Subject: Air-driven rehabilitation glove for stroke patients

Hello,

We sell home therapy equipment and need a pneumatic glove that opens and closes the fingers and thumb of a patient who can't do it alone. Many of these hands curl shut, so opening matters as much as closing. We expect to sell 20,000 gloves a year, left and right singly. Families pay for it themselves, so it has to be a cheap product.

It runs from our desk unit, which gives -70 to +130 kPa at 5 to 12 l/min through a thumb-latch socket of 8 mm bore. The unit may stand 1.2 m from the hand. Nothing electrical may be on the patient.

The finger joints should bend through 60° at the knuckle, 85° in the middle and 60° at the end; the thumb through 45° and 60°. The fastest stroke is one second. At 100 kPa and 20° of bend each joint should close with at least 0.1 N m, and at full vacuum hold straight with 0.05 N m. The closed hand should carry a 70 mm drinking glass of 0.3 kg, shared by the five digits. The therapist must be able to leave any digit out of the exercise, at the hand itself.

It should fit a middle-sized adult hand with a wrist of 150 to 200 mm girth, weigh under 250 g with its hose, and, with the air off, stand no more than 25 mm above the skin of the fingers. It is worn on damp skin for two half-hour sessions a day and should last two years.

Our factory sews supports and moulds small plastic parts. Moulding tools must serve left and right gloves alike, and the sewing has to suit ordinary machines.

Regards

---

**What the hand asks for**

There are fourteen joints to drive: three in each finger and two in the thumb. The glass gives each digit 0.06 kg, or 0.59 N. At the end of a middle finger, about 127 mm from the knuckle, that is 75 N mm, so the 0.1 N m target is sensible. Opening is a load case of its own: the drive must pull as well as push.

The supply is air with vacuum, which narrows the choice. Cables would need one run on the palm side and one on the back, with motors somewhere, and at a 10 mm lever each would pull 10 N along the finger for 0.1 N m. A smooth rubber tube wound with fibre bends well under pressure but collapses under vacuum and pulls very little. A corrugated bellows does both. I lay one along the back of each digit and tie its ends together with cloth that lengthens far less. Air lengthens the bellows and the digit curls; vacuum shortens it and the digit straightens. The wearer's own joints are the pivots, so there are no pins to line up with them. On closing, the cloth holds the thrust within each span. Cloth can't push back, so on opening the pull runs from the fingertip through the wearer's bones, and the glove's grip on the wrist has to hold the other end.

**How big a bellows**

Rigid holders between the joints keep the bellows' axis 9 mm above the cloth. The middle of the 2 mm cloth is 1 mm lower, which makes the lever 10 mm. The crests are 17 mm, the roots 11.8 mm and the wall 0.65 mm, for a mean diameter of 13.75 mm. That is 148 mm², or 14.8 N at 100 kPa and 19.3 N at 130 kPa. With 14 mm crests and the same fold depth the area drops to 91 mm²: 9.1 N × 10 mm = 91 N mm, below target before the folds have taken their share.

The folds do take a share. I estimate 6.5 N/mm for one fold. The weakest joint is the middle one of the long fingers, with 11 folds. At 20° its span is 3.1 mm past its free length, which costs 1.8 N, and bending the folds costs 5 N mm: (14.8 − 1.8) × 10 − 5 = 125 N mm. The other joints reach 130 to 148 N mm.

Every span is moulded 0.4 to 4.3 mm longer than the gap between its holders on a straight digit. That keeps the cloth taut with the air off, and a vented joint rests at 2 to 20°. The price is paid on opening. Vacuum pulls 10.4 N, and the little finger's knuckle spends 3.1 N of it on squeezing the folds, which leaves at least 7.3 N × 10 mm = 73 N mm, as the wearer's joint lies deeper than the cloth. A shut fold is 1.7 mm long, so the tightest span closes to 15.3 mm in a gap of 18.2 mm and the finger comes straight first.

**One moulding a digit, or one a span**

A single moulding for each digit would need fewer moulds and no joints between spans. But I want holders without lids, so their seats are closed rings of 12.8 mm, and a whole digit's 17 mm folds would have to be dragged through them. Moulded span by span, only a 13.8 mm bead has to snap through each seat. The thin neck of one span then runs 5 mm into the collar of the next, 0.1 mm tight, and is solvent welded. The neck also backs that collar's bead from inside. The fourteen spans come in eight shapes, all the same for left and right.

The material is polyether TPU, 85 Shore A, which stands damp skin. It is injection moulded straight on a ribbed core, because blow moulding would thin the crests. The span is then blown off the core: roots of 10.5 mm inside must pass ridges of 15.7 mm, a stretch of nearly a half. That needs an early trial.

**Holders and cloth**

The holders are 18 mm long, 18 mm high and 16 mm wide, in PA6-GF30, open at the sides so that the mould draws there. Two 2.8 mm pegs pass through the cloth and are staked into a backing plate. I design for 40 N away from the cloth, about two full thrusts: 40 N over 12.3 mm² of peg is 3.2 MPa. Where only one bellows pushes on a holder, its 19 N at 9 mm above the cloth adds about 19 N, or 3.1 MPa, to one peg. A 1.5 mm neoprene liner covers each plate and its stake heads.

The cloth is 2 mm cloth-faced neoprene, cut flat on steel-rule dies. A wrap closes round the wrist with a hooked flap, and a 25 mm strap goes over it. A yoke on the back of the hand carries a separate strip for each joint. One panel would avoid fourteen butts, but separate strips let each digit turn off the hand along its own fold line, and three fingers share their outer strips. Woven tape bridges each of these butts. Nine butts lie under holders, with one peg on each side. Sleeves under the digits are stretched over a form and trimmed.

**Air to five digits**

One soft PVC hose, 4 × 7 mm and 1.45 m long, ends in an acetal plug with an O-ring. At the cuff it feeds a moulded acetal distributor with four side outlets, and a far end for the thumb. Each digit has a bought plug valve with a wing handle; a quarter turn shuts it and traps the air. Solenoids would put wires on the patient. The valves hang in line on their tubes and are staggered, so that the 23 mm handles clear each other as they turn. A nylon band sewn to the cuff's binding takes the hose's pull.

**Putting it together**

Yoke, wrap, binding and strips are joined first. Each actuator is built on the bench from the tip back and leak tested. It goes on while the cloth lies open, so a straight punch can reach every peg. Plates and liners follow, then the sleeves, tubes, valves, distributor and hose, and last the strap. Tubes, valves, hose and O-ring pull off for replacement. A leaking bellows doesn't: it is welded to its neighbours and its holders are staked. I accept that for a cheap glove.

**Check against the brief**

- Closing torque, 0.1 N m: to be tested, because of the bowing described below. By calculation the weakest joint has 0.125 N m.
- Holding straight, 0.05 N m: to be tested. By calculation the worst joint has 0.073 N m, but only if the glove stays in place: the vacuum drags the wrap toward the fingers with 10 N a digit, and it may creep on damp skin.
- Range: to be tested. The simple sum leaves 43 N mm at 85° and 100 kPa, but folds stiffen as they open, and I estimate 115 kPa for the full range without load. Any stretch of the neoprene takes some bend away too, about 6° for each millimetre in a span (1 mm / 10 mm). It must be measured under the full thrust before release, and the strips backed with woven tape if the range falls short.
- One-second stroke: missed at 5 l/min, to be tested at 12 l/min. The filled spans hold about 0.07 l, so up to 0.14 l of free air at 100 kPa: 0.7 s at 12 l/min but 1.7 s at 5 l/min, with collars and hose still to add. The spans alone need 8.4 l/min for one second, and smaller bellows would lose torque, so before release I need the buyer's answer: can the desk unit give its upper flow whenever the fastest stroke is chosen?
- Glass: missed, for want of a sure grip; the torque is to be tested. With the joints at 50°, the long fingers' knuckle has 94 N mm at 100 kPa against 75 N mm. That leaves little for a limp finger's own weight; 130 kPa adds 45 N mm. Whether a smooth glass slips needs a trial. Even at 130 kPa the middle joint's 132 N mm, at an arm of 66 mm, press a fingertip on with only 2 N, so an upright glass needs a friction coefficient of about 0.3, which smooth cloth can't be trusted to give. Before release the sleeves must get a silicone grip print on the palm side, which the model below doesn't have yet, at the cost of a printing step. Its place has to be worked out first: right under the fingertip, the index and ring fingers' prints would run onto the wrap's binding in the fist, before the knuckles reach their 60°.
- Leaving a digit out: met, one valve each.
- No electrics on the patient: met.
- Desk unit 1.2 m away: met, 1.45 m of hose. The plug is 7.8 mm for the 8 mm socket. Whether the latch catches isn't shown: the plug's latch groove starts 9.5 mm from its tip, and I need the socket's drawing from the buyer to check that.
- Wrist: met on paper. The wrap is 265 mm long, so a 200 mm wrist leaves about 59 mm of overlap, and the hook patch takes up 43 mm. The fit of the fingers has to be tried on hands.
- Mass: met, estimated at 205 g with the hose, against 250 g.
- Height with the air off: met, about 22 mm at the holders (18 + 2 of cloth + 1.5 of liner), against 25 mm.
- Tools for both hands: met; every moulded piece is symmetrical.
- Ordinary sewing machines: to be tested. The stitches are common ones, but the sleeves are sewn on with the holders already in place, as little as 4 mm from the cloth's edge.
- Two years' life: to be tested. The folds' fatigue is unproved, and the first mouldings need a burst and a cycle test. Two years are 730 hours, or up to 1.3 million bends at one second a stroke. The glued liners and tapes need a soak test for damp skin.
- Cost: not costed. Eight bellows moulds and nineteen staked holders are where the money goes. Both must be priced for 20,000 gloves a year before release, and the buyer asked for a target.

The weak spot that worries me most is bowing. I estimate that the longest spans, held dead straight, bow sideways or upward from about 95 kPa, within the working range. Held at 20° they should arch by under 4 mm at 100 kPa and about 7 mm at 130 kPa. Before release these spans need a guide at mid-length, such as a band sewn to the strip, which isn't in the model yet. A prototype has to confirm that they still give their torque.

design.py (build123d, millimetres) builds the pieces and their assembly, and ends with product, the parts list, where each made piece names the folder of its shop programs. Its other words: bodies: what moves as one, the first standing still; joins: how the copies of a body hold; joints: a tree, each at 0 in the pose drawn; order: each copy with the way it comes from, and how far; show: about six seconds of the product at work; stands: false if it is held, hung or bolted down; slings: cloth or cord fast to two bodies; in_place: wound, tied or threaded where it sits; yearly: how many are made in a year; spec: the ratings, loads, sizes and flows of such a product; drives: what moves each axis; tools: tool points with their payload. Part 1 of 2:

FILE: design.py
"""Pneumatic rehabilitation glove, left, closed on a jointed dummy hand. The right glove is its mirror image and is sold apart."""
import functools
import math

from build123d import *


# ---- Digits. A holder's frame lies on the bellows' axis: X toward the tip, Y across, Z away from the finger.
CUFF = 90  # height of the cuff's edge
SPANS = {  # bellows between two holders: length and bend when filled, and folds
    "Index knuckle": (23, 27, 9), "Long knuckle": (32, 35, 11), "Little knuckle": (25, 39, 9), "Thumb knuckle": (20, 12, 8),
    "Short middle": (32, 61, 10), "Long middle": (40, 74, 11), "Short end": (31, 60, 9), "Long end": (35, 58, 11)}
DIGITS = {
    "Index": ("Index knuckle", "Long middle", "Long end"), "Middle": ("Long knuckle", "Long middle", "Long end"),
    "Ring": ("Long knuckle", "Long middle", "Long end"), "Little": ("Little knuckle", "Short middle", "Short end"),
    "Thumb": ("Thumb knuckle", "Long end")}
SIZE = {"Index": "Long", "Middle": "Long", "Ring": "Long", "Little": "Short", "Thumb": "Thumb"}
FINGERS = list(DIGITS)[:4]
SEATS = {  # base holder on the wrap's pattern: u, v, heading; and the digit's twist about the bellows
    "Index": (29, 73, 101, -18), "Middle": (8, 79, 99, 0), "Ring": (-17, 70, 99, -3),
    "Little": (-41, 62, 94, 31), "Thumb": (56, 62, 61, -10)}
FINGER_RANGES = {"MCP": 60, "PIP": 85, "DIP": 60}  # from the straight digit
THUMB_RANGES = {"MCP": 45, "IP": 60}
WORK_BAR, PEAK_BAR, STROKE_S = 1.0, 1.3, 1
GRIP_BEND = 20
HOLDER_PULL = 40  # newtons that a holder bears away from the cloth

# ---- Bellows. Places along a span's ends count from the holder's middle.
CREST_D, ROOT_D = 17, 11.8  # the roots stretch by under a half as a span is blown off its core
WALL, ROOT_R = 0.65, 0.2  # crests and roots are round on both faces
CREST_R = ROOT_R + WALL  # a shut fold is twice this long
FOLD_PITCH = 2.5  # straight and free; the cloth holds a span a little shorter, and so stays taut
FOLD_RATE = 6.5  # newtons a millimetre of one fold
COLLAR_D, COLLAR_BORE, COLLAR_AT = 12.6, ROOT_D - 2 * WALL, 3  # a span's thick end, which fills the holder's seat
BEAD_D, BEAD_AT, BEAD_LAND, BEAD_RAMP = 13.8, 7.3, 0.5, 1.8  # it snaps through the seat and catches behind the end wall
NECK_D, NECK_BORE, LAP = 10.6, 8.6, 5  # the neck runs on into the next span's collar, 0.1 tight, and is solvent welded over LAP
RIBS, RIB_R = (-3, -0.5, 2), 0.8

# ---- Holders
HOLDER_L, HOLDER_W, HOLDER_H, HOLDER_WALL, HOLDER_R = 18, 16, 18, 1.6, 1.2
TIP_SLANT, DRAFT = 5, 1
ROOF_LINE = 0.15  # radius of the fine rib across a holder's roof
SEAT_D, LEAD_IN = 12.8, 0.3  # the seats are closed all round
PEG_D, PEG_PITCH, PEG_HOLE, HEAD_D = 2.8, 9, 3, 4.4
PLATE_L, PLATE_W, PLATE_T, PINCH = 18, 11, 1.2, 0.7  # PINCH: how far a plate squeezes the cloth
LINER_L, LINER_W, LINER_T = 24, 16, 1.5  # the soft pad between a plate and the skin
PUNCH_ROOM = 30  # free under each holder when it is staked
TIP_PEGS = (TIP_SLANT - HOLDER_L / 2) / 2  # middle of the tip holder's floor
AXIS_H = HOLDER_H / 2

# ---- Cloth. Pattern points are (u, v): u round the hand toward the thumb, v up from the back of the cuff.
CLOTH_T, HOOK_T, TAPE_T, TAPE_W, THREAD_D, STITCH, ZIGZAG_PITCH = 2, 1, 0.5, 7, 0.5, 3, 4
LAYER = CLOTH_T + HOOK_T
UNDER = AXIS_H + CLOTH_T  # from the bellows' axis to the inside of the cloth
LEVER = AXIS_H + CLOTH_T / 2  # between the bellows' thrust and the cloth that ties the holders against it
SEAM_TAPE_W, SEAM_TAPE_T = 15, 0.3  # woven tape, heat sealed across every butt of the blue back
FLARE_H = 75
FACETS = [  # bearing from the back of the hand; distance at the cuff and at FLARE_H; radius to the next
    (165, 24, 32, 20), (130, 30, 44, 16), (85, 32, 47, 13), (40, 28, 39, 23), (5, 23, 28, 34),
    (-20, 24, 36, 24), (-60, 30, 49, 12), (-100, 32, 57, 13), (-135, 28, 48, 22), (-170, 23, 31, 32)]
BACK = FACETS[4]
SEAM = [(-56, 71), (-39, 73), (-18, 82), (9, 89), (29, 84), (48, 78), (62, 73), (73, 68)]
WRAP_EDGE = [  # from the thumb's web across the palm, round the cuff and the flap, to the little finger
    (87, 80), (93, 69), (100, 57), (110, 43), (121, 29), (127, 12), (120, -10), (104, -28), (92, -32), (79, -25),
    (64, -17), (45, -7), (28, -1), (2, 0), (-25, -1), (-42, -3), (-58, -8), (-73, -14), (-88, -19), (-102, -23),
    (-118, -22), (-132, -12), (-138, 1), (-138, 15), (-134, 27), (-127, 37), (-116, 47), (-104, 57), (-94, 68), (-84, 78), (-76, 83)]
ROOTS = {  # corners of a root strip on the yoke; its bend's distance from the next holder's middle, and radius
    "Little": ((-50, 76), (-37, 77), 15, 5), "Ring": ((-29, 86), (-9, 90), 21, 19), "Middle": ((-6, 92), (16, 95), 22, 26),
    "Index": ((18, 92), (36, 96), 13, 9), "Thumb": ((57, 79), (72, 73), 17, 14)}
WEB = [(38, 102), (43, 98), (49, 96), (55, 97), (61, 99)]  # the yoke between index and thumb
YOKE_END = (-57, 77)
STRAP_W, PATCH_L, PATCH_W = 25, 28, 16
STRAP_LINE = [(-100, -5), (-82, 5), (-66, 12), (-47, 18), (-11, 21), (16, 22), (30, 22), (44, 22)]
PAD_FROM, PAD_TO, PAD_W, PAD_T, PAD_ROWS = 0.46, 0.78, 27, 1, 8  # the stitched middle of the strap, from and to a share of its length
FLAP_PATCH = (-117, 14, 35, 24, 36)  # u, v, heading, length, width
LABEL_BOX = (-96, 16, 35, 10, 13)  # likewise: the small square of stitches beside it
TACK_PITCH = 2
STALLS = {"Long": (25, 19), "Short": (24, 17), "Thumb": (29, 20)}  # width over the seams, depth; 61, 55 and 69 round inside, unstretched
SEAM_W, SEAM_R, TRIM, SLIT_W = 2, 2.2, 0.6, 2.5
TONGUE = 17  # from the tip holder's middle to the end of the cloth
BAND_MOUTH = {"Long": (-3, 0), "Short": (-3, 0), "Thumb": (-6, -3)}  # from the holder's middle: at the seam, on the palm side

# ---- Air line
BORE, TUBE_D = 4, 7
BARB_L, BARB_CONE, BARB_STEM, BARB_CREST, BARB_TIP, AIRWAY = 7, 4, 4.3, 4.9, 4.1, 2.6  # for tube of 4 bore
HOSE_BARB_L = BARB_L + BARB_CONE  # the hose has two crests at each end
FLANGE_D, FLANGE_T, SPIGOT_BORE = 12.2, 1.5, 7.6  # of the inlet nipple, which passes the base holder's rear seat
THROAT, LEAN = 1.8, 0.15  # LEAN: the draft of a shoulder
COMB_L, COMB_D, COMB_PITCH, COMB_STUB = 40, 5.4, 10, 4
COMB_U, COMB_AT, COMB_TILT = -10, (-2, 7), 12  # on the cuff's edge: its place round the wrist; up and out from there; lean of the outlets
LOOP_W, LOOP_T = 3, 0.6
VALVE_D, VALVE_UP, VALVE_DOWN, COCK_D = 9.5, 6, 5, 6
HUB_D, HUB_H, WING_L, WING_W = 9, 4.5, 23, 3.2
VALVES = {  # centre, and the way of the air: no tube bends tighter than 3 TUBE_D, and the handles stand over WING_L apart and pass each other
    "Index": ((-17, 36.5, CUFF + 37), (-0.84, -0.1, 1)), "Middle": ((3, 38, CUFF + 28.5), (-0.36, 0.24, 1)),
    "Ring": ((19, 36, CUFF + 45), (-0.02, -0.02, 1)), "Little": ((37.8, 26.3, CUFF + 33.7), (0.5, -0.35, 1)),
    "Thumb": ((-52.5, 19.5, CUFF + 36), (0.04, -0.12, 1))}
THUMB_LOOP = [((-35, 31, CUFF), (-1, -0.25, 0.3))]  # points that a tube passes, and its way there
HOSE_DROP = [((65.5, 23, CUFF - 25), (0, 0.15, -1)), ((56, 35, 26), (-0.7, 0.45, -1)), ((15, 40, 12), (-1, 0.1, -0.1))]
COIL_AT, COIL_R, COIL_PITCH, COIL_HALVES, PLUG_TAIL = (-18, 0), 44, 8, 7, 50  # 1.45 m of hose in all
PLUG_D, PLUG_L, GRIP_D, GRIP_L, GROOVE_D, GROOVE_W, GROOVE_AT = 7.8, 14, 12, 2.5, 5.7, 2, 3  # for a thumb-latch socket of 8 bore
LATCH_D, LATCH_W, LATCH_AT = 5.8, 1.8, 9.5  # the groove for that socket's latch plate
ORING_BORE, ORING_CORD = 5.5, 1.5  # stretched onto the groove's floor

# ---- Dummy hand: height above the cuff, centre, and radii every 30 degrees from the back toward the little finger
PALM = [
    (-CUFF, (-18, 0), (26, 28, 32, 34, 32, 28, 26, 28, 32, 34, 32, 28)),
    (-68, (-15, 0), (24, 26, 31, 33, 31, 26, 24, 26, 31, 33, 31, 26)),
    (-46, (-11, 0), (23, 25, 30, 32, 30, 25, 23, 25, 30, 32, 30, 25)),
    (-24, (-6, 0), (21, 23, 28, 30, 28, 23, 21, 23, 28, 30, 28, 23)),
    (-4, (0, 0), (20, 22, 27, 29, 27, 22, 20, 21, 25, 29, 25, 21)),
    (20, (0, 0), (22, 24, 31, 34, 32, 25, 23, 24, 32, 37, 31, 25)),
    (42, (0, 0), (24, 26, 34, 38, 36, 27, 25, 27, 38, 44, 36, 28)),
    (60, (0, 0), (24, 27, 36, 41, 38, 29, 27, 28, 41, 49, 40, 29)),
    (74, (-4, 0), (25, 27, 40, 47, 41, 29, 26, 28, 41, 48, 39, 29)),
    (85, (-5, 3), (19, 22, 33, 46, 33, 22, 19, 22, 33, 46, 33, 22)),
    (93, (-6, 8), (12, 14, 21, 37, 21, 14, 12, 14, 21, 37, 21, 14)),
    (98, (-3, 12), (6, 7, 11, 20, 11, 7, 6, 7, 11, 20, 11, 7)),
]
SOCKET_PLAY = 0.8


# ---- Frames
def bend_radius(span):
    length, angle, *_ = SPANS[span]
    return length / math.radians(angle)


def straight_gap(span):
    """Between two holders of a straight digit. The cloth is cut to this length, and keeps it as the digit bends."""
    length, angle, _ = SPANS[span]
    return length - LEVER * math.radians(angle)


def span_length(span, filled=True):
    length, _, folds = SPANS[span]
    return length if filled else folds * FOLD_PITCH


def along(span, share, filled=True):
    """The frame so far along a span, seen from the holder before it. A span that isn't filled is straight."""
    if not filled:
        return Pos(HOLDER_L / 2 + span_length(span, filled) * share, 0)
    radius = bend_radius(span)
    return Pos(HOLDER_L / 2, 0, -radius) * Rot(0, SPANS[span][1] * share, 0) * Pos(0, 0, radius)


def across(span, filled=True):
    return along(span, 1, filled) * Pos(HOLDER_L / 2, 0, 0)


def seat(digit):
    u, v, heading, _ = SEATS[digit]
    return lay(WRAP, u, v) * Rot(0, 0, heading) * Pos(0, 0, CLOTH_T / 2 + AXIS_H)


@functools.cache
def frames(digit):
    out = [seat(digit) * Rot(SEATS[digit][3], 0, 0)]
    for span in DIGITS[digit]:
        out.append(out[-1] * across(span))
    return out


def holders(digit):
    return [seat(digit), *frames(digit)[1:]]


def lever(digit, k):
    """From the bellows' axis down to the hinge about which the digit opens to the cloth's length, with no slack."""
    span = DIGITS[digit][k]
    return bend_radius(span) - straight_gap(span) / 2 / math.tan(math.radians(SPANS[span][1] / 2))


def joint_gap(digit, k):
    """From the middle of either holder to the joint under the span."""
    return (HOLDER_L + straight_gap(DIGITS[digit][k])) / 2


def joint(digit, k):
    return frames(digit)[k + 1] * Pos(-joint_gap(digit, k), 0, -lever(digit, k))


def point(frame, x=0, y=0, z=0):
    return (frame * Pos(x, y, z)).position


# ---- Draping. A drape is the place of a flat pattern's middle layer, and its rolls: (start line, angle, radius).
def rolled(line, angle, radius):
    return line * Pos(0, 0, -radius) * Rot(0, angle, 0) * Pos(-radius * math.radians(angle), 0, radius) * line.inverse()


def drape_over(facets, home):
    """Cloth led over a row of (plane, radius to the next); its pattern has the axes of the plane home."""
    place = start = facets[0][0].location
    rolls, shift = [], Location()
    for (a, radius), (b, _) in zip(facets, facets[1:]):
        way = a.z_dir.cross(b.z_dir)
        centre = a.offset(-radius).intersect(b.offset(-radius)).intersect(Plane(a.origin, z_dir=way))
        line = Plane(centre + a.z_dir * radius, x_dir=way.cross(a.z_dir), z_dir=a.z_dir)
        rolls.append((place.inverse() * line.location, a.z_dir.get_angle(b.z_dir), radius))
        place = place * rolled(*rolls[-1])
        if b == home:
            shift = place.inverse() * b.location
    return start * shift, [(shift.inverse() * line, angle, radius) for line, angle, radius in rolls]


def lay(drape, u, v):
    """The frame to which a point of the pattern comes."""
    place, rolls = drape
    for line, angle, radius in rolls:
        turn = min(angle, math.degrees(point(line.inverse(), u, v).X / radius))
        place = place * rolled(line, max(turn, 0), radius)
        if turn < angle:
            break
    return place * Pos(u, v)


def flat(drape, spot, first=0):
    """The pattern's point that lies nearest to a spot, from the roll first on."""
    place, rolls = drape
    found = []
    for k, (line, angle, radius) in enumerate(rolls):
        p = point((place * line).inverse(), *spot)
        after = place * rolled(line, angle, radius)
        if k >= first:
            found += [point(place.inverse(), *spot), point(after.inverse(), *spot), point(line, radius * math.atan2(p.X, p.Z + radius), p.Y)]
        place = after
    best = min(found, key=lambda p: (lay(drape, p.X, p.Y).position - spot).length)
    return Vector(best.X, best.Y)


def curled(face, radius, low, high):
    """A piece of pattern rolled round Y."""
    def seen(p):
        return Vector((radius + low) * math.sin(p.X / radius), p.Y, high + 1)

    def shadow(wire):
        return Wire([Edge.make_line(seen(e @ 0), seen(e @ 1)) if e.geom_type == GeomType.LINE and abs((e % 0).X * (e % 0).Y) < 1e-6
                     else Edge.make_spline([seen(e @ (i / 16)) for i in range(17 - e.is_closed)], periodic=e.is_closed) for e in wire.edges()])

    box = face.bounding_box()
    arc = Edge.make_circle(radius + low, Plane((0, box.min.Y - 1, -radius), x_dir=(0, 0, 1), z_dir=(0, 1, 0)), -5, 88)
    prism = Solid.extrude(Face(shadow(face.outer_wire()), [shadow(w) for w in face.inner_wires()]), (0, 0, -radius - high - 1))
    skin = (Face.extrude(arc, (0, box.size.Y + 2, 0)) & prism).face()
    return Solid.thicken(skin, math.copysign(high - low, skin.normal_at().Z))


def draped(pattern, drape, low=-CLOTH_T / 2, high=CLOTH_T / 2):
    """A flat pattern as it lies on the hand."""
    def cut(faces, frame):
        blade = Plane(frame * Plane.YZ.location)
        bits = [bit for f in faces for bit in f.split(blade, keep=Keep.ALL)]
        return [[f for f in bits if (blade.to_local_coords(f.center()).Z > 0) == side] for side in (False, True)]

    def flats(faces):
        return [place * Pos(0, 0, low) * Solid.extrude(f, (0, 0, high - low)) for f in faces]

    (place, rolls), rest, solids = drape, pattern.faces(), []
    for line, angle, radius in rolls:
        before, rest = cut(rest, line)
        solids += flats(before)
        steps = math.ceil(angle / 80)
        for _ in range(steps):
            end = line * Pos(radius * math.radians(angle / steps), 0)
            zone, rest = cut(rest, end)
            solids += [place * line * curled(line.inverse() * f, radius, low, high) for f in zone]
            place, line = place * rolled(line, angle / steps, radius), end
    solids += flats(rest)
    return solids[0].fuse(*solids[1:], glue=True, tol=0.001) if solids[1:] else solids[0]


def facet(bearing, low, high, radius, lift=0):
    out = Vector(0, 1).rotate(Axis.Z, -bearing)
    plane = Plane(out * low + Vector(0, 0, CUFF), x_dir=Vector(0, 0, 1).cross(out), z_dir=out * FLARE_H + Vector(0, 0, low - high))
    return plane.offset(lift), radius + lift


def round_hand(lift, last=None):
    """From the end of the flap, which lies a layer further out, round the back of the hand to the palm."""
    row = [facet(*f, lift + LAYER) for f in FACETS[-2:] + FACETS[:1]] + [facet(*f, lift) for f in FACETS[1:] + FACETS[:1]]
    return drape_over(row[:last], facet(*BACK, lift)[0])


WRAP, STRAP, PAD = round_hand(0), round_hand(LAYER, -2), round_hand(LAYER + (CLOTH_T + PAD_T) / 2, -2)
MID_CLOTH = Pos(0, 0, -LEVER)


def span_drape(span):
    return MID_CLOTH, [(Pos(HOLDER_L / 2, 0), SPANS[span][1], bend_radius(span) - LEVER)]


@functools.cache
def root_drape(digit):
    *corners, knee, radius = ROOTS[digit]
    a, b = (lay(WRAP, *c).position for c in corners)
    top = Plane(frames(digit)[1] * MID_CLOTH)
    foot = Plane(a, z_dir=(point(top.location, -knee) - a).cross(a - b))
    return drape_over([(foot, radius), (top, 0)], top)


# ---- Flat patterns
def peg_holes():
    return [Pos(u, v) * Rot(0, 0, heading) * Pos(side * PEG_PITCH / 2, 0) for u, v, heading, _ in SEATS.values() for side in (-1, 1)]


def wrap_pattern():
    with BuildSketch() as pattern:
        with BuildLine():
            Spline(WRAP_EDGE)
            Polyline(WRAP_EDGE[-1], YOKE_END, SEAM[0])
            Spline(SEAM)
            Line(SEAM[-1], WRAP_EDGE[0])
        make_face()
        with Locations(peg_holes()):
            Circle(PEG_HOLE / 2, mode=Mode.SUBTRACT)
    return pattern.sketch


def yoke_pattern():
    with BuildSketch() as pattern:
        with BuildLine():
            Spline(SEAM)
            Polyline(SEAM[0], YOKE_END, *[corner for f in reversed(FINGERS) for corner in ROOTS[f][:2]], WEB[0])
            Spline(WEB)
            Polyline(WEB[-1], *ROOTS["Thumb"][:2], SEAM[-1])
        make_face()
    return pattern.sketch


def root_corners(digit):
    half = STALLS[SIZE[digit]][0] / 2
    a, b = (flat(root_drape(digit), lay(WRAP, *corner).position) for corner in ROOTS[digit][:2])
    return [b, (-HOLDER_L / 2, -half), (0, -half), (0, half), (-HOLDER_L / 2, half), a]


def root_pattern(digit):
    with BuildSketch() as pattern:
        Polygon(*root_corners(digit), align=None)
        with Locations((-PEG_PITCH / 2, 0)):
            Circle(PEG_HOLE / 2, mode=Mode.SUBTRACT)
    return pattern.sketch


def strip_length(span):
    return HOLDER_L + straight_gap(span)


def middle_pattern(digit):
    length = strip_length(DIGITS[digit][1])
    with BuildSketch() as pattern:
        Rectangle(length, STALLS[SIZE[digit]][0], align=(Align.MIN, Align.CENTER))
        with Locations((PEG_PITCH / 2, 0), (length - PEG_PITCH / 2, 0)):
            Circle(PEG_HOLE / 2, mode=Mode.SUBTRACT)
    return pattern.sketch


def tip_pattern(digit):
    length, width = strip_length(DIGITS[digit][-1]), STALLS[SIZE[digit]][0]
    with BuildSketch() as pattern:
        Rectangle(length + TONGUE - width / 2, width, align=(Align.MIN, Align.CENTER))
        with Locations((length + TONGUE - width / 2, 0)):
            Circle(width / 2)
        with Locations((PEG_PITCH / 2, 0), *[(length + TIP_PEGS + side * PEG_PITCH / 2, 0) for side in (-1, 1)]):
            Circle(PEG_HOLE / 2, mode=Mode.SUBTRACT)
    return pattern.sketch


def sleeve_sizes(digit):
    """Outer radius of the sleeve's round, the height of its straight sides, and how far from the last strip it ends."""
    width, depth = STALLS[SIZE[digit]]
    *_, before, last = DIGITS[digit]
    crease = point(across(last).inverse(), -HOLDER_L / 2, 0, -bend_radius(before))
    radius = width / 2 - SEAM_W
    return radius, depth - radius, (bend_radius(last) if digit == "Thumb" else -crease.Z) - UNDER


def band_drape(digit):
    radius, side, _ = sleeve_sizes(digit)
    middle = radius - CLOTH_T / 2
    return Plane((0, middle, -UNDER), x_dir=(0, 0, -1), z_dir=(0, 1, 0)).location, [(Pos(side, 0), 180, middle)]


def band_pattern(digit):
    """The sleeve's mouth, up to the slit."""
    radius, side, _ = sleeve_sizes(digit)
    *_, before, last = DIGITS[digit]
    middle, thumb = radius - CLOTH_T / 2, digit == "Thumb"
    inner = bend_radius(last if thumb else before) - UNDER
    mitre = math.radians(SPANS[last][1] - 90 + (0 if thumb else SPANS[before][1]))
    centre, (seam, palm) = side + middle * math.pi / 2, BAND_MOUTH[SIZE[digit]]

    def edge(depth):
        return -HOLDER_L / 2 - (inner - depth) * math.tan(mitre)

    turns = [k * math.pi / 8 for k in range(5)]
    slit = [(side + middle * t, edge(side + middle * math.sin(t)) + SLIT_W * math.sin(t) ** 2) for t in turns]
    drop = 0 if thumb else inner * (1 - math.cos(mitre))
    with BuildSketch() as pattern:
        with BuildLine():
            Spline(slit)
            Polyline(slit[-1], (centre, -palm), (centre - middle / 2, -palm), (0, -seam), (0, edge(0) if thumb else -HOLDER_L / 2))
            if not thumb:
                TangentArc((0, -HOLDER_L / 2), (drop, edge(drop)), tangent=(0, -1))
            Line((drop, edge(drop)), slit[0])
        make_face()
        mirror(about=Plane.YZ.offset(centre))
    return pattern.sketch


@functools.cache
def strap_line():
    return Edge.make_spline([flat(STRAP, point(lay(WRAP, u, v), z=LAYER)) for u, v in STRAP_LINE])


def strap_pattern():
    line = strap_line()
    sides = [[line @ (k / 10) + (line % (k / 10)).cross(Vector(0, 0, side * STRAP_W / 2)) for k in range(11)] for side in (-1, 1)]
    with BuildSketch() as pattern:
        with BuildLine():
            for points in sides:
                Spline(points)
            ThreePointArc(sides[0][0], line @ 0 - line % 0 * STRAP_W / 2, sides[1][0])
            ThreePointArc(sides[0][-1], line @ 1 + line % 1 * STRAP_W / 2, sides[1][-1])
        make_face()
    return pattern.sketch


def pad_line(aside):
    """Points along the strap's pad, so far beside its middle."""
    line, shares = strap_line(), [PAD_FROM + (PAD_TO - PAD_FROM) * k / 4 for k in range(5)]
    spots = [line @ t + (line % t).cross(Vector(0, 0, aside)) for t in shares]
    return [flat(PAD, point(lay(STRAP, p.X, p.Y), z=(CLOTH_T + PAD_T) / 2)) for p in spots]


def pad_pattern():
    sides = [pad_line(side * PAD_W / 2) for side in (-1, 1)]
    with BuildSketch() as pattern:
        with BuildLine():
            for points in sides:
                Spline(points)
            for end in (0, -1):
                Line(sides[0][end], sides[1][end])
        make_face()
    return pattern.sketch


def patch(which):
    """A box-stitched patch: its drape, its place on the pattern, its length and width."""
    if which in ("Flap", "Label"):
        u, v, heading, length, width = FLAP_PATCH if which == "Flap" else LABEL_BOX
        return WRAP, Pos(u, v) * Rot(0, 0, heading), length, width
    line = strap_line()
    share = abs((which == "Back") - PATCH_L / 2 / line.length)
    return STRAP, Plane(line @ share, x_dir=line % share, z_dir=(0, 0, 1)).location, PATCH_L, PATCH_W


# ---- Cloth pieces
def cloth(pattern, drape, *layer):
    with BuildPart() as piece:
        add(draped(pattern, drape, *layer))
    return piece.part


def make_wrap():
    return cloth(wrap_pattern(), WRAP)


def make_yoke():
    return cloth(yoke_pattern(), WRAP)


def make_root_strip(digit):
    return cloth(root_pattern(digit), root_drape(digit))


def make_middle_strip(digit):
    return cloth(middle_pattern(digit), span_drape(DIGITS[digit][1]))


def make_tip_strip(digit):
    return cloth(tip_pattern(digit), span_drape(DIGITS[digit][-1]))


def make_band(digit):
    # The mouth is cut apart from its sleeve, along the slit
    return cloth(band_pattern(digit), band_drape(digit))


def make_strap():
    return cloth(strap_pattern(), STRAP)


def make_strap_pad():
    return cloth(pad_pattern(), PAD, -PAD_T / 2, PAD_T / 2)


def liner_pattern():
    with BuildSketch() as pattern:
        SlotOverall(LINER_L, LINER_W)
    return pattern.sketch


def make_liner():
    # Cemented over a backing plate, its stake heads and the cloth all round
    pattern = liner_pattern()
    with BuildPart() as liner:
        extrude(pattern, LINER_T / 2, both=True)
    return liner.part


def sleeve_path(digit, past=0):
    """Along the inside of the strips, from the fingertip back to the slit, in the tip holder's frame."""
    *_, before, last = DIGITS[digit]
    holder, down = across(last).inverse(), dict(z=-UNDER)
    arc = [point(holder * along(last, t), **down) for t in (1, 0.5, 0)]
    edges = [Edge.make_line((TONGUE - STALLS[SIZE[digit]][0] / 2 - TRIM - CLOTH_T, 0, -UNDER), arc[0]), Edge.make_three_point_arc(*arc),
             Edge.make_line(arc[2], point(holder, -HOLDER_L / 2, **down))]
    if digit != "Thumb":
        share = (90 - SPANS[last][1]) / SPANS[before][1]
        arc = [point(holder * across(before).inverse() * along(before, 1 - share * t), **down) for t in (0, 0.5, 1)]
        edges.append(Edge.make_three_point_arc(*arc))
    if past:
        edges.append(Edge.make_line(edges[-1] @ 1, edges[-1] @ 1 + edges[-1] % 1 * past))
    return Wire(edges)


def trough(radius, side, foot=0):
    """Half of a finger's section under a strip; with a foot, it turns out into the seam."""
    with BuildSketch() as half:
        with BuildLine():
            Polyline((0, -side - radius), (0, foot), (radius + foot, foot))
            if foot:
                Line((radius + foot, foot), (radius + foot, 0))
                TangentArc((radius + foot, 0), (radius, -foot), tangent=(-1, 0))
            Line((radius, -foot), (radius, -side))
            TangentArc((radius, -side), (0, -side - radius), tangent=(0, -1))
        make_face()
    return half.sketch


def make_sleeve(digit):
    radius, side, reach = sleeve_sizes(digit)
    path, outer, inner = sleeve_path(digit), trough(radius, side), trough(radius - CLOTH_T, side, SEAM_R)
    nose, half = Plane(path @ 0, x_dir=(0, 1, 0), z_dir=(1, 0, 0)), radius + SEAM_W
    with BuildSketch() as wall:
        with Locations((half + TRIM, 0)):
            Circle(CLOTH_T)
        split(bisect_by=Plane.XZ)
        Rectangle(half + TRIM, CLOTH_T, align=(Align.MIN, Align.MAX))
        add(outer)
        add(inner, mode=Mode.SUBTRACT)
    with BuildPart() as sleeve:
        with BuildSketch(nose):
            add(wall.sketch)
            mirror(about=Plane.YZ)
        sweep(path=path)
        revolve(nose * wall.sketch, Axis(nose.origin, (0, 0, -1)), 180)
        for trim in (Plane.XY.offset(-UNDER - reach), Plane.XZ.offset(-half), Plane.ZX.offset(-half)):
            split(bisect_by=trim)
    return sleeve.part


# ---- Tape and thread
def make_binding():
    edge, h, t = curve(WRAP_EDGE), CLOTH_T / 2, TAPE_T
    with BuildLine() as fold:
        Polyline((0, h + t), (-TAPE_W, h + t), (-TAPE_W, h), (0, h), (0, -h), (-TAPE_W, -h), (-TAPE_W, -h - t), (0, -h - t))
        ThreePointArc((0, -h - t), (2 * t, 0), (0, h + t))
    count = round(edge.length / 4)
    spots = [(edge @ (k / count), edge % (k / count)) for k in range(count + 1)]
    sections = [lay(WRAP, p.X, p.Y) * Rot(0, 0, math.degrees(math.atan2(way.Y, way.X))) * Plane.YZ.location * Face(fold.wire()) for p, way in spots]
    with BuildPart() as binding:
        loft(sections)
    return binding.part


def make_hook_patch(which):
    drape, place, length, width = patch(which)
    return cloth(place * Face.make_rect(length + 2, width + 2), drape, -CLOTH_T / 2 - HOOK_T, -CLOTH_T / 2)


def make_seam_tape():
    # Lies across a butt under the holder; both pegs pass through it, and no needle weakens their holes
    with BuildPart() as tape:
        with BuildSketch():
            Rectangle(HOLDER_L, SEAM_TAPE_W)
            with GridLocations(PEG_PITCH, 0, 2, 1):
                Circle(PEG_HOLE / 2, mode=Mode.SUBTRACT)
        extrude(amount=-SEAM_TAPE_T)
    return tape.part


def make_root_tape(digit):
    # Lies along the inside of a root strip's butt, half on the yoke and half on the strip
    corners, sections = root_corners(digit), []
    butts = [(WRAP, Edge.make_line(*ROOTS[digit][:2]), (SEAM_TAPE_W / 2, 1)),
             (root_drape(digit), Edge.make_line(corners[-1], corners[0]), (-1, -SEAM_TAPE_W / 2))]
    for share in (0.05, 0.2, 0.35, 0.5, 0.65, 0.8, 0.95):
        spots = [(drape, butt @ share + (butt % share).cross(Vector(0, 0, aside))) for drape, butt, asides in butts for aside in asides]
        top, bottom = ([point(lay(drape, p.X, p.Y), z=-CLOTH_T / 2 - depth) for drape, p in spots] for depth in (0, SEAM_TAPE_T))
        sections.append(top + bottom[::-1])
    return faceted(sections)


def faceted(sections):
    """A band through sections whose corners run out along its one face and back along the other."""
    count = len(sections[0])
    quads = [(a[k - 1], a[k], b[k], b[k - 1]) for a, b in zip(sections, sections[1:]) for k in range(count)]
    quads += [(end[k], end[k + 1], end[-k - 2], end[-k - 1]) for end in (sections[0], sections[-1]) for k in range(count // 2 - 1)]
    with BuildPart() as band:
        add(Solid(Shell([Face(Wire.make_polygon(half)) for a, b, c, d in quads for half in ((a, b, c), (a, c, d))])), clean=False)
    return band.part


def thread(points):
    """A thread from stitch to stitch."""
    ways = [(b - a).normalized() for a, b in zip(points, points[1:])]
    corners = [point(Plane(points[0], z_dir=ways[0]).location * Rot(0, 0, 120 * k), THREAD_D / 2) for k in range(3)]
    sections = []
    for spot, before, after in zip(points, ways[:1] + ways, ways + ways[-1:]):
        corners = [c + before * ((spot - c).dot(before + after) / before.dot(before + after)) for c in corners]
        sections.append(corners)
    sides = [(a[k - 1], a[k], b[k], b[k - 1]) for a, b in zip(sections, sections[1:]) for k in range(3)]
    with BuildPart() as seam:
        add(Solid(Shell([Face(Wire.make_polygon(f)) for f in (sections[0][::-1], *sides, sections[-1])])), clean=False)
    return seam.part


# The corners of one stitch: outward from the seam's line, and up from the middle of the cloth
ZIGZAG = [(side * STITCH / 2, CLOTH_T / 2) for side in (-1, 1)]
PAD_ZIGZAG = [(side * STITCH / 2, PAD_T / 2) for side in (-1, 1)]
BLIND = [(side * STITCH, 0) for side in (-1, 1)]  # closes a butt within the cloth's thickness
OVEREDGE = [(-SEAM_W, CLOTH_T / 2), (0, CLOTH_T / 2), (0, -CLOTH_T)]  # over strip and sleeve
HEM = [*OVEREDGE[:2], (0, -CLOTH_T / 2), (-SEAM_W, -CLOTH_T / 2)]  # round a single edge, catching what is sewn under it
TOPSTITCH = [(STITCH / 2 - TAPE_W, CLOTH_T / 2 + TAPE_T + side * THREAD_D / 4) for side in (-1, 1)]


def stitches(drape, line, stitch, pitch=STITCH):
    count, points = len(stitch) * round(line.length / pitch), []
    for k in range(1, count):
        out, up = stitch[k % len(stitch)]
        p = line @ (k / count) + (line % (k / count)).cross(Vector(0, 0, out))
        points.append(point(lay(drape, p.X, p.Y), z=up))
    return points


def curve(points):
    return Edge.make_spline([Vector(p) for p in points])


def make_zigzag_seam():
    return thread(stitches(WRAP, curve(SEAM), ZIGZAG, ZIGZAG_PITCH))


def make_binding_seam():
    return thread(stitches(WRAP, curve(WRAP_EDGE[::-1]), TOPSTITCH, ZIGZAG_PITCH))


def make_web_seam():
    return thread(stitches(WRAP, curve(WEB[::-1]), HEM))


def make_pad_seam():
    """Two rows of zigzag, with a close bar tack across each end."""
    rows, points = [curve(pad_line(side * PAD_ROWS / 2)[::side]) for side in (-1, 1)], []
    for row, other in (rows, rows[::-1]):
        inset = STITCH / row.length
        points += stitches(PAD, row.trim(1.5 * inset, 1 - 1.5 * inset), PAD_ZIGZAG, ZIGZAG_PITCH)
        points += stitches(PAD, Edge.make_line(row @ (1 - inset), other @ inset), PAD_ZIGZAG, TACK_PITCH)
    return thread(points)


def make_box_seam(which):
    drape, place, length, width = patch(which)
    box, count = place * Wire.make_rect(length, width), length + width
    return thread([point(lay(drape, *list(box @ (k / (count + 0.3)))[:2]), z=CLOTH_T / 2 + (-1) ** k * THREAD_D / 4) for k in range(count + 1)])


def round_strip(drape, runs):
    """One thread along several runs: (corners, stitch)."""
    return thread([p for corners, stitch in runs for p in stitches(drape, Wire.make_polygon(corners, close=False), stitch)])


def make_root_seam(digit):
    """Down one edge, across the butt on the yoke and up the other edge."""
    c = root_corners(digit)
    return round_strip(root_drape(digit), [(c[3:], HEM), ([c[-1], c[0]], BLIND), (c[:3], HEM)])


def make_middle_seam(digit):
    """Along one edge of a middle strip; turned end for end, it is the other edge's."""
    span, half = DIGITS[digit][1], STALLS[SIZE[digit]][0] / 2
    return round_strip(span_drape(span), [([(0, -half), (strip_length(span), -half)], HEM)])


def make_overedge_seam(digit):
    span, half = DIGITS[digit][-1], STALLS[SIZE[digit]][0] / 2
    nose = strip_length(span) + TONGUE - half
    edge = Wire([Edge.make_line((0, -half), (nose, -half)), Edge.make_three_point_arc((nose, -half), (nose + half, 0), (nose, half)), Edge.make_line((nose, half), (0, half))])
    return thread(stitches(span_drape(span), edge, OVEREDGE))


# ---- Actuators
def collar():
    """The outline (x, radius) of a span's end, from the bead's ramp out to the first fold."""
    r, bead = COLLAR_D / 2, BEAD_D / 2
    return [(BEAD_AT - BEAD_LAND - BEAD_RAMP, r), (BEAD_AT - BEAD_LAND, bead), (BEAD_AT, bead), (BEAD_AT, r), (HOLDER_L / 2, r)]


def span_ends(span, air):
    """The outlines of a span's inlet and outlet, each in its holder's frame; the last span of a digit is closed."""
    closed, bore, neck, tip = span.endswith("end"), COLLAR_BORE / 2, NECK_D / 2, COLLAR_AT + LAP
    far = [(-x, r) for x, r in collar()[::-1]]
    step = far[-1][0] + COLLAR_D / 2 - neck
    with BuildLine() as mouth:
        Polyline((COLLAR_AT, 0), *([(COLLAR_AT, bore), (HOLDER_L / 2, bore)] if air else [(COLLAR_AT, COLLAR_D / 2), *collar()]))
    with BuildLine() as end:
        if closed:
            x, r, start = (-COLLAR_AT - COLLAR_D / 2 + bore, bore, [(-HOLDER_L / 2, bore)]) if air else (-COLLAR_AT, COLLAR_D / 2, far)
            Polyline(*start, (x - RIB_R, r), (x, r - RIB_R), (x, 0))
        elif air:
            Polyline((-HOLDER_L / 2, bore), (step - 1.5, bore), (step - 0.5, NECK_BORE / 2), (tip, NECK_BORE / 2 - LEAN), (tip, 0))
        else:
            Polyline(*far, (step, neck), (RIBS[0] - RIB_R, neck))
            for x, to in zip(RIBS, [x - RIB_R for x in RIBS[1:]] + [tip - 2 * LEAD_IN]):
                ThreePointArc((x - RIB_R, neck), (x, neck + RIB_R), (x + RIB_R, neck))
                Line((x + RIB_R, neck), (to, neck))
            Polyline((to, neck), (tip, neck - LEAD_IN), (tip, 0))
    return mouth.edges(), end.edges()


def bellows_body(span, air=False, filled=True):
    """A span's outside, or the air in it: each crest and root is revolved, and a flank runs from it to the next."""
    folds, wall = SPANS[span][2], WALL * air
    root, crest = (ROOT_D / 2 + ROOT_R, -ROOT_R - wall), (CREST_D / 2 - CREST_R, CREST_R - wall)  # radius to the centre, and of the round
    foot, half = root if air else (COLLAR_D / 2 + ROOT_R, -ROOT_R), span_length(span, filled) / folds / 2
    rounds = [foot, *[crest, root] * (folds - 1), crest, foot]
    slopes = [math.atan2(b[0] - a[0], half) + math.asin((b[1] - a[1]) / math.hypot(b[0] - a[0], half)) for a, b in zip(rounds, rounds[1:])]
    faces, rims = [], []
    for k, ((centre, radius), before, after) in enumerate(zip(rounds, [0, *slopes], [*slopes, 0])):
        frame = along(span, k / 2 / folds, filled)
        arc = [(-radius * math.sin(a), centre + radius * math.cos(a)) for a in (before, (before + after) / 2, after)]
        faces.append(frame * Face.revolve(Edge.make_three_point_arc(*arc), 360, Axis.X))
        rims += [frame * Edge.make_circle(y, Plane.YZ.offset(x)) for x, y in arc[::2]]
    faces += [Face.make_surface_from_curves(a, b) for a, b in zip(rims[1::2], rims[2::2])]
    for frame, outline in zip((Location(), across(span, filled)), span_ends(span, air)):
        faces += [frame * Face.revolve(edge, 360, Axis.X) for edge in outline]
    return Solid(Shell(faces))


def make_bellows(span, filled=True):
    # A span is straight when free (filled=False); the air stretches and bends it to the shape that it has in the fist.
    outside, air = bellows_body(span, False, filled), bellows_body(span, True, filled)
    with BuildPart() as bellows:
        add(outside, clean=False)
        add(air, clean=False, mode=Mode.SUBTRACT)
    return bellows.part


def holder_outline(slant):
    """Seen from the side: a square frame, or at the fingertip one with a short roof and a slanted end."""
    back, (floor, roof) = -HOLDER_L / 2, (slant, 0) if slant else (HOLDER_L / 2,) * 2
    with BuildSketch(Plane.XZ) as outside:
        Polygon((back, -AXIS_H), (floor, -AXIS_H), (roof, AXIS_H), (back, AXIS_H), align=None)
        fillet(outside.vertices(), HOLDER_R)
    with BuildSketch(Plane.XZ) as window:
        Polygon((back, -AXIS_H), (floor, -AXIS_H), (roof, AXIS_H), (back, AXIS_H), align=None)
        offset(amount=-HOLDER_WALL)
        fillet(window.vertices(), HOLDER_WALL / 3)
    return outside.sketch, window.sketch


def seat_pins(slant, reach=HOLDER_L):
    """The room of the seats in the end walls."""
    start, face, slope = HOLDER_L / 2 - 1.5 * HOLDER_WALL, HOLDER_L / 2 - LEAN, math.tan(math.radians(DRAFT))
    pin = turned([(x, SEAT_D / 2 + (x - start) * slope + more) for x, more in ((start, 0), (face - LEAD_IN, 0), (face, LEAD_IN), (reach, LEAD_IN))])
    return [Rot(0, 0, turn) * pin for turn in ((180,) if slant else (180, 0))]


def peg(staked):
    """Down from the holder's floor. Staked, its end fills the plate's countersink; as moulded, it is longer by that volume."""
    end, sink, r, head = CLOTH_T - PINCH + PLATE_T, (HEAD_D - PEG_D) / 2, PEG_D / 2, HEAD_D / 2
    spare = sink * ((head ** 2 + head * r + r ** 2) / (3 * r ** 2) - 1)
    tail = [(end - sink, r), (end, head)] if staked else [(end + spare - 0.2, r), (end + spare + 0.1, r - 0.3)]
    return Pos(0, 0, -AXIS_H) * Rot(0, 90, 0) * turned([(-HOLDER_WALL / 2, r), *tail])


def make_holder(slant=0, staked=True):
    (outside, window), seats, stud = holder_outline(slant), seat_pins(slant), peg(staked)
    with BuildPart() as holder:
        extrude(outside, HOLDER_W / 2, both=True, taper=DRAFT)
        extrude(window, HOLDER_W / 2, both=True, taper=-DRAFT, mode=Mode.SUBTRACT)
        add(seats, mode=Mode.SUBTRACT)
        if not slant:
            for side in (-1, 1):
                with BuildSketch(Plane(Pos(0, 0, AXIS_H) * Rot(side * (90 + DRAFT), 0, 0)).offset(-ROOF_LINE)):
                    Circle(ROOF_LINE)
                extrude(amount=HOLDER_W / 2)
        with Locations((TIP_PEGS if slant else 0, 0)), GridLocations(PEG_PITCH, 0, 2, 1):
            add(stud)
    return holder.part


def make_tip_holder(staked=True):
    return make_holder(TIP_SLANT, staked)


def make_backing_plate():
    # Clamps the cloth from inside; the holder's pegs are staked flush into it
    with BuildPart() as plate:
        with BuildSketch():
            SlotOverall(PLATE_L, PLATE_W)
        extrude(amount=PLATE_T / 2, both=True)
        fillet(plate.edges().filter_by(Plane.XY), PLATE_T / 3)
        with Locations(Pos(0, 0, -PLATE_T / 2) * Rot(180, 0, 0)), GridLocations(PEG_PITCH, 0, 2, 1):
            CounterSinkHole(PEG_HOLE / 2, HEAD_D / 2, counter_sink_angle=90)
    return plate.part


# ---- Air line
def barb(start, length=BARB_L):
    """The outline (x, radius) of a hose barb from its shoulder to its tip."""
    crests = [start + x for x in range(BARB_L - BARB_CONE, length, BARB_CONE)]
    return [(start, BARB_STEM / 2), *[(x, d / 2) for x in crests for d in (BARB_STEM, BARB_CREST)], (start + length, BARB_TIP / 2)]


def turned(outline):
    """A solid round X from its outline (x, radius)."""
    with BuildPart() as body:
        with BuildSketch():
            Polygon((outline[-1][0], 0), *outline[::-1], (outline[0][0], 0), align=None)
        revolve(axis=Axis.X)
    return body.part


def airway(start, mouth, bore=AIRWAY):
    """A cored bore along X, with half a degree of draft from its mouth."""
    return [(start, bore / 2 - (mouth - start) * math.tan(math.radians(DRAFT / 2))), (mouth, bore / 2)]


def groove(at, width, diameter):
    return [(at - LEAN, PLUG_D / 2), (at, diameter / 2), (at + width, diameter / 2), (at + width + LEAN, PLUG_D / 2)]


NIPPLE = [(-LAP, NECK_D / 2 - LEAD_IN), (2 * LEAD_IN - LAP, NECK_D / 2), (0, NECK_D / 2), (0, FLANGE_D / 2), (FLANGE_T - LEAN, FLANGE_D / 2), *barb(FLANGE_T)]
PLUG = [(0, PLUG_D / 2 - 0.8), (1.5, PLUG_D / 2), *groove(GROOVE_AT, GROOVE_W, GROOVE_D), *groove(LATCH_AT, LATCH_W, LATCH_D),
        (PLUG_L, PLUG_D / 2), (PLUG_L + LEAN, GRIP_D / 2), (PLUG_L + GRIP_L - 2 * LEAN, GRIP_D / 2), *barb(PLUG_L + GRIP_L, HOSE_BARB_L)]
COMB_BARBS = (HOSE_BARB_L, BARB_L)  # to the hose, to the thumb
GALLERY = [airway(0, COMB_L / 2 + length) for length in COMB_BARBS]
OUTLET = [(0, THROAT / 2), (COMB_STUB + BARB_L, AIRWAY / 2)]
ENDS = [Rot(0, 0, 0), Rot(0, 0, 180)]
COMB_PORTS = [Pos((k - 1.5) * COMB_PITCH, 0) * Rot(0, 0, 90) for k in range(len(FINGERS))]
CUFF_EDGE = lay(WRAP, COMB_U, 0)
COMB = CUFF_EDGE * Pos(0, *COMB_AT) * Rot(COMB_TILT, 0, 0) * Rot(0, 180, 0)
VALVE_REACH, BARB_END = VALVE_D / 2 + BARB_L, Pos(BARB_L, 0)


def make_nipple():
    # A hard grade of the bellows' polyurethane; its spigot is solvent welded into the first span's collar and backs the bead
    body, bore = turned(NIPPLE), turned([(-LAP, SPIGOT_BORE / 2), (0, SPIGOT_BORE / 2 - LEAN), *airway(0, NIPPLE[-1][0])])
    with BuildPart() as nipple:
        add(body)
        add(bore, mode=Mode.SUBTRACT)
    return nipple.part


def make_hose_plug():
    body, bore = turned(PLUG), turned(airway(0, PLUG[-1][0]))
    with BuildPart() as plug:
        add(body)
        add(bore, mode=Mode.SUBTRACT)
    return plug.part


def make_o_ring():
    with BuildPart() as ring:
        Torus((ORING_BORE + ORING_CORD) / 2, ORING_CORD / 2)
    return ring.part


def make_distributor():
    halves = [end * turned([(0, COMB_D / 2), (COMB_L / 2, COMB_D / 2), *barb(COMB_L / 2, length)]) for end, length in zip(ENDS, COMB_BARBS)]
    gallery = [end * turned(outline) for end, outline in zip(ENDS, GALLERY)]
    stub, bore = turned([(0, BARB_STEM / 2), *barb(COMB_STUB)[1:]]), turned(OUTLET)
    with BuildPart() as comb:
        add(halves)
        with Locations(COMB_PORTS):
            add(stub)
            add(bore, mode=Mode.SUBTRACT)
        add(gallery, mode=Mode.SUBTRACT)
    return comb.part


def make_cuff_loop():
    """A band round the distributor's middle; both ends are bar tacked through the cuff's binding, which takes the hose's pull."""
    (v, height), face = COMB_AT, CLOTH_T / 2 + TAPE_T
    with BuildPart() as loop:
        with BuildSketch(Plane.YZ):
            with Locations((v - LOOP_T, face)):
                Rectangle(TAPE_W - v, 2 * LOOP_T, align=Align.MIN)
                Rectangle(2 * LOOP_T, height - face, align=Align.MIN)
            with Locations(COMB_AT):
                Circle(COMB_D / 2 + LOOP_T)
                Circle(COMB_D / 2, mode=Mode.SUBTRACT)
        extrude(amount=LOOP_W / 2, both=True)
    return loop.part


def make_valve_body():
    port = turned([(0, BARB_STEM / 2), *barb(VALVE_D / 2)[1:]])
    with BuildPart() as body:
        with BuildSketch(Plane.XY.offset(-VALVE_DOWN)):
            Circle(VALVE_D / 2)
        extrude(amount=VALVE_DOWN + VALVE_UP)
        with Locations((0, 0, VALVE_UP - 0.75), (0, 0, 0.75 - VALVE_DOWN)):
            Cylinder(VALVE_D / 2 + 0.5, 1.5)
        with PolarLocations(0, 2):
            add(port)
        Cylinder(COCK_D / 2, 4 * VALVE_UP, mode=Mode.SUBTRACT)
        Cylinder(AIRWAY / 2, 2 * VALVE_REACH, rotation=(0, 90, 0), mode=Mode.SUBTRACT)
    return body.part


def make_valve_handle():
    with BuildPart() as handle:
        with BuildSketch(Plane.XY.offset(VALVE_UP)):
            Circle(HUB_D / 2)
        extrude(amount=HUB_H + 1)
        with BuildSketch(Plane.XY.offset(VALVE_UP + 2)):
            SlotOverall(WING_L, WING_W)
            Polygon((HUB_D, 0), (0, HUB_D / 2 - 0.2), (-HUB_D, 0), (0, 0.2 - HUB_D / 2), align=None)
        extrude(amount=HUB_H - 1)
        with BuildSketch(Plane.XY.offset(-VALVE_DOWN)):
            Circle(COCK_D / 2 + 0.01)
        extrude(amount=VALVE_DOWN + VALVE_UP)
        with BuildSketch(Plane.XY.offset(-VALVE_DOWN)):
            Circle(COCK_D / 2 + 0.5)
        extrude(amount=-1)
        with Locations((0, 0, VALVE_UP + HUB_H + 1)):
            Hole(HUB_D / 4, HUB_H)
        Cylinder(AIRWAY / 2, VALVE_D, rotation=(0, 90, 0), mode=Mode.SUBTRACT)
    return handle.part


def inlet(digit):
    """The shoulder of a bellows' barb, X pointing out of it."""
    return frames(digit)[0] * Rot(0, 0, 180) * Pos(FLANGE_T - COLLAR_AT, 0)


def outlet(digit):
    if digit == "Thumb":
        return COMB * ENDS[1] * Pos(COMB_L / 2, 0)
    return COMB * COMB_PORTS[FINGERS.index(digit)] * Pos(COMB_STUB, 0)


@functools.cache
def valve(digit):
    centre, way = map(Vector, VALVES[digit])
    up = Plane(seat(digit) if digit == "Thumb" else CUFF_EDGE).z_dir
    return Plane(centre, x_dir=way, z_dir=way.cross(up).cross(way)).location


def run(a, b, through=()):
    """Free bends, each as near a circle as may be, that leave the frame a along its X and meet b against its X."""
    stops = [(a.position, Plane(a).x_dir), *[(Vector(spot), Vector(way).normalized()) for spot, way in through], (b.position, -Plane(b).x_dir)]
    bends = []
    for (start, out), (end, onward) in zip(stops, stops[1:]):
        lead = (end - start).length / 3 / math.cos(math.radians(out.get_angle(onward) / 4)) ** 2
        bends.append(Edge.make_bezier(start, start + out * lead, end - onward * lead, end))
    return bends

def tube(a, b, between, grip=BARB_L):
    """A tube pushed over the barbs a and b, up to their shoulders."""
    path = Wire([Edge.make_line(a.position, point(a, grip)), *between, Edge.make_line(point(b, grip), b.position)])
    ends = [Face(Wire.make_circle(TUBE_D / 2, mouth), [Wire.make_circle(BORE / 2, mouth)]) for mouth in (Plane(end * Plane.YZ.location) for end in (a, b))]
    walls = [face for rim in ends[0].wires() for face in Shell.sweep(rim, path).faces()]
    with BuildPart() as line:
        add(Solid(Shell(ends + walls)), clean=False)
    return line.part


def make_inlet_tube(digit):
    a, b = valve(digit) * Pos(VALVE_D / 2, 0), inlet(digit)
    return tube(a, b, run(a * BARB_END, b * BARB_END))


def make_feed_tube(digit):
    a, b = outlet(digit), valve(digit) * Rot(0, 0, 180) * Pos(VALVE_D / 2, 0)
    return tube(a, b, run(a * BARB_END, b * BARB_END, THUMB_LOOP * (digit == "Thumb")))


def coil(halves, turn=0):
    """A frame on the hose where it lies on the floor, after so many half turns; X toward the plug."""
    centre = Pos(*COIL_AT, TUBE_D / 2) * Pos(0, halves % 2 * COIL_PITCH / 2)
    return centre * Rot(0, 0, 180 * halves + turn) * Pos(0, COIL_R + COIL_PITCH * halves / 2) * Rot(0, 0, 180)


PLUG_END = coil(COIL_HALVES) * Pos(PLUG_TAIL, 0, (GRIP_D - TUBE_D) / 2) * Rot(0, 0, 180)
PLUG_AT = PLUG_END * Pos(-PLUG_L - GRIP_L, 0)


def make_hose():
    start, tip = COMB * Pos(COMB_L / 2, 0), Pos(HOSE_BARB_L, 0)
    turns = [Edge.make_three_point_arc(*[coil(k, turn).position for turn in (0, 90, 180)]) for k in range(COIL_HALVES)]
    drop, tail = run(start * tip, coil(0) * Rot(0, 0, 180), HOSE_DROP), run(coil(COIL_HALVES), PLUG_END * tip)
    return tube(start, PLUG_END, [*drop, *turns, *tail], HOSE_BARB_L)


# ---- Dummy hand
def make_phalanx(digit, k, play=0):
    """From joint k along X; the first of a digit has a ball at each end, which turn in the palm and in the second."""
    spans, (width, depth) = DIGITS[digit], STALLS[SIZE[digit]]
    high, wide = (depth - CLOTH_T - LINER_T) / 2, width / 2 - SEAM_W - CLOTH_T
    ball, last, gap = high - 1 + play, k == len(spans) - 1, joint_gap(digit, k)
    length = gap + (TONGUE - SEAM_W - 2 * CLOTH_T if last else joint_gap(digit, k + 1))
    # Each row: its place, its size and the depth of its middle, the last two as shares of the full section's
    rows = [(2, 0.2, 0.2)] if k else [(2 - ball, 0.3, 1), (2 - ball * 0.7, 0.62, 1), (2, 0.85, 1)]
    if last:
        end = [(length - high - 2, 1, 1), (length - 1, 0.4, 0.8)]
    else:
        end = [(length - high - 5, 1, 1), (length - 2, 0.2, 0.2)] if k else [(length - high, 1, 1), (length - 2, 0.75, 1.2), (length + 2, 0.35, 1.3)]
    socket = joint(digit, 1).inverse() * joint(digit, 0) * make_phalanx(digit, 0, SOCKET_PLAY) if k == 1 else None
    with BuildPart() as phalanx:
        for x, size, down in (*rows, (gap - HOLDER_L / 2, 1, 1), *end):
            with BuildSketch(Plane.YZ.offset(x)), Locations((0, lever(digit, k) - UNDER - LINER_T - high * down)):
                Ellipse(wide * size + play, high * size + play)
        loft(ruled=True)
        if socket:
            add(socket, mode=Mode.SUBTRACT)
    return phalanx.part


def make_palm():
    sockets = [joint(digit, 0) * make_phalanx(digit, 0, SOCKET_PLAY) for digit in DIGITS]
    rows = [[Vector(*centre, CUFF + height) + Vector(0, r).rotate(Axis.Z, -30 * k) for k, r in enumerate(radii)] for height, centre, radii in PALM]
    sections = [Face(Wire(Edge.make_spline(points, periodic=True, parameters=list(range(len(points) + 1))))) for points in rows]
    with BuildPart() as palm:
        loft(sections[:5])  # the forearm
        loft(sections[4:-3])
        loft(sections[-4:])  # the knuckles
        add(sockets, mode=Mode.SUBTRACT)
    return palm.part


def under_holders(digit, depth):
    """The middle of each holder's pegs, so far inside the cloth."""
    *first, tip = holders(digit)
    return [place * Pos(0, 0, -UNDER - depth) for place in (*first, tip * Pos(TIP_PEGS, 0))]


def edge_places(size):
    return [place for d in DIGITS if SIZE[d] == size for place in (frames(d)[1], frames(d)[2] * Rot(0, 0, 180))]


def span_places(span):
    return [frames(d)[spans.index(span)] for d, spans in DIGITS.items() if span in spans]


def size_places(size, k):
    return [frames(d)[k] for d in DIGITS if SIZE[d] == size]


if __name__ == "__main__":
    def copies(piece, places):
        return [place * piece for place in places]

    holder = make_holder()
    assembly = Compound(children=[
        make_wrap(),  # Wrap-1
        make_binding(),  # Binding-1
        make_binding_seam(),  # Binding seam-1
        make_yoke(),  # Yoke-1
        make_web_seam(),  # Web seam-1
        make_zigzag_seam(),  # Zigzag seam-1
        make_strap(),  # Strap-1
        make_strap_pad(),  # Strap pad-1
        make_pad_seam(),  # Pad seam-1
        make_hook_patch("Flap"),  # Flap hook patch-1
        make_box_seam("Flap"),  # Flap box seam-1
        make_box_seam("Label"),  # Label box seam-1
        make_hook_patch("Palm"),  # Palm hook patch-1
        make_box_seam("Palm"),  # Palm box seam-1
        make_hook_patch("Back"),  # Back hook patch-1
        make_box_seam("Back"),  # Back box seam-1
        make_root_strip("Index"),  # Index root strip-1
        make_root_strip("Middle"),  # Middle root strip-1
        make_root_strip("Ring"),  # Ring root strip-1
        make_root_strip("Little"),  # Little root strip-1
        make_root_strip("Thumb"),  # Thumb root strip-1
        make_root_seam("Index"),  # Index root seam-1
        make_root_seam("Middle"),  # Middle root seam-1
        make_root_seam("Ring"),  # Ring root seam-1
        make_root_seam("Little"),  # Little root seam-1
        make_root_seam("Thumb"),  # Thumb root seam-1
        make_root_tape("Index"),  # Index root tape-1
        make_root_tape("Middle"),  # Middle root tape-1
        make_root_tape("Ring"),  # Ring root tape-1
        make_root_tape("Little"),  # Little root tape-1
        make_root_tape("Thumb"),  # Thumb root tape-1
        *copies(make_seam_tape(), [place * Pos(0, 0, -AXIS_H) for d in DIGITS for place in frames(d)[1:-1]]),  # Seam tape
        frames("Little")[1] * make_middle_strip("Little"),  # Short middle strip-1
        *copies(make_middle_strip("Middle"), size_places("Long", 1)),  # Long middle strip
        *copies(make_middle_seam("Little"), edge_places("Short")),  # Short middle seam
        *copies(make_middle_seam("Middle"), edge_places("Long")),  # Long middle seam
        frames("Little")[2] * make_tip_strip("Little"),  # Short tip strip-1
        *copies(make_tip_strip("Middle"), size_places("Long", 2)),  # Long tip strip
        frames("Thumb")[1] * make_tip_strip("Thumb"),  # Thumb tip strip-1
        *copies(make_sleeve("Middle"), size_places("Long", 3)),  # Long sleeve
        frames("Little")[3] * make_sleeve("Little"),  # Little sleeve-1
        frames("Thumb")[2] * make_sleeve("Thumb"),  # Thumb sleeve-1
        frames("Little")[1] * make_band("Little"),  # Short sleeve mouth-1
        *copies(make_band("Middle"), size_places("Long", 1)),  # Long sleeve mouth
        frames("Thumb")[1] * make_band("Thumb"),  # Thumb sleeve mouth-1
        frames("Little")[2] * make_overedge_seam("Little"),  # Short overedge seam-1
        *copies(make_overedge_seam("Middle"), size_places("Long", 2)),  # Long overedge seam
        frames("Thumb")[1] * make_overedge_seam("Thumb"),  # Thumb overedge seam-1
        *[place * holder for d in DIGITS for place in holders(d)[:-1]],  # Holder
        *copies(make_tip_holder(), [holders(d)[-1] for d in DIGITS]),  # Tip holder
        *copies(make_backing_plate(), [place for d in DIGITS for place in under_holders(d, PLATE_T / 2 - PINCH)]),  # Backing plate
        *copies(make_liner(), [place for d in DIGITS for place in under_holders(d, LINER_T / 2)]),  # Liner
        *copies(make_bellows("Index knuckle"), span_places("Index knuckle")),  # Index knuckle bellows
        *copies(make_bellows("Long knuckle"), span_places("Long knuckle")),  # Long knuckle bellows
        *copies(make_bellows("Little knuckle"), span_places("Little knuckle")),  # Little knuckle bellows
        *copies(make_bellows("Thumb knuckle"), span_places("Thumb knuckle")),  # Thumb knuckle bellows
        *copies(make_bellows("Short middle"), span_places("Short middle")),  # Short middle bellows
        *copies(make_bellows("Long middle"), span_places("Long middle")),  # Long middle bellows
        *copies(make_bellows("Short end"), span_places("Short end")),  # Short end bellows
        *copies(make_bellows("Long end"), span_places("Long end")),  # Long end bellows
        *copies(make_nipple(), [inlet(d) * Pos(-FLANGE_T, 0) for d in DIGITS]),  # Inlet nipple
        *copies(make_valve_body(), map(valve, DIGITS)),  # Valve body
        *copies(make_valve_handle(), map(valve, DIGITS)),  # Valve handle
        make_inlet_tube("Index"),  # Index inlet tube-1
        make_feed_tube("Index"),  # Index feed tube-1
        make_inlet_tube("Middle"),  # Middle inlet tube-1
        make_feed_tube("Middle"),  # Middle feed tube-1
        make_inlet_tube("Ring"),  # Ring inlet tube-1
        make_feed_tube("Ring"),  # Ring feed tube-1
        make_inlet_tube("Little"),  # Little inlet tube-1
        make_feed_tube("Little"),  # Little feed tube-1
        make_inlet_tube("Thumb"),  # Thumb inlet tube-1
        make_feed_tube("Thumb"),  # Thumb feed tube-1
        COMB * make_distributor(),  # Distributor-1
        CUFF_EDGE * make_cuff_loop(),  # Cuff loop-1
        make_hose(),  # Hose-1
        PLUG_AT * make_hose_plug(),  # Hose plug-1
        PLUG_AT * Pos(GROOVE_AT + GROOVE_W / 2, 0) * Rot(0, 90, 0) * make_o_ring(),  # O-ring-1
        make_palm(),  # Dummy palm-1
        joint("Index", 0) * make_phalanx("Index", 0),  # Dummy index proximal-1
        joint("Index", 1) * make_phalanx("Index", 1),  # Dummy index medial-1
        joint("Index", 2) * make_phalanx("Index", 2),  # Dummy index distal-1
        joint("Middle", 0) * make_phalanx("Middle", 0),  # Dummy middle proximal-1
        joint("Middle", 1) * make_phalanx("Middle", 1),  # Dummy middle medial-1
        joint("Middle", 2) * make_phalanx("Middle", 2),  # Dummy middle distal-1
        joint("Ring", 0) * make_phalanx("Ring", 0),  # Dummy ring proximal-1
        joint("Ring", 1) * make_phalanx("Ring", 1),  # Dummy ring medial-1
        joint("Ring", 2) * make_phalanx("Ring", 2),  # Dummy ring distal-1
        joint("Little", 0) * make_phalanx("Little", 0),  # Dummy little proximal-1
        joint("Little", 1) * make_phalanx("Little", 1),  # Dummy little medial-1
        joint("Little", 2) * make_phalanx("Little", 2),  # Dummy little distal-1
        joint("Thumb", 0) * make_phalanx("Thumb", 0),  # Dummy thumb proximal-1
        joint("Thumb", 1) * make_phalanx("Thumb", 1),  # Dummy thumb distal-1
    ])


# ---- Product
BLUE, BLACK, NAVY, SKIN = "#3a6fd0 fabric", "#1b1a1c fabric", "#24488f fabric", "#e6b394 rubber"
NEOPRENE = "fabric"  # cloth-faced neoprene
NYLON, ACETAL = "PA6-GF30", "acetal (POM)"
TPU = "TPU"  # polyether polyurethane: the bellows 85 Shore A, 25 MPa; the nipples 70 Shore D
SOFT_PVC = "TPE"  # plasticised PVC
HAND = "jointed foam dummy hand, left"
COCK = "two-way plug valve with wing handle, barbs for 4 bore"
MEAN_D = (CREST_D + ROOT_D) / 2 - WALL
THRUST = math.pi / 4 * MEAN_D ** 2 / 10  # newtons a bar
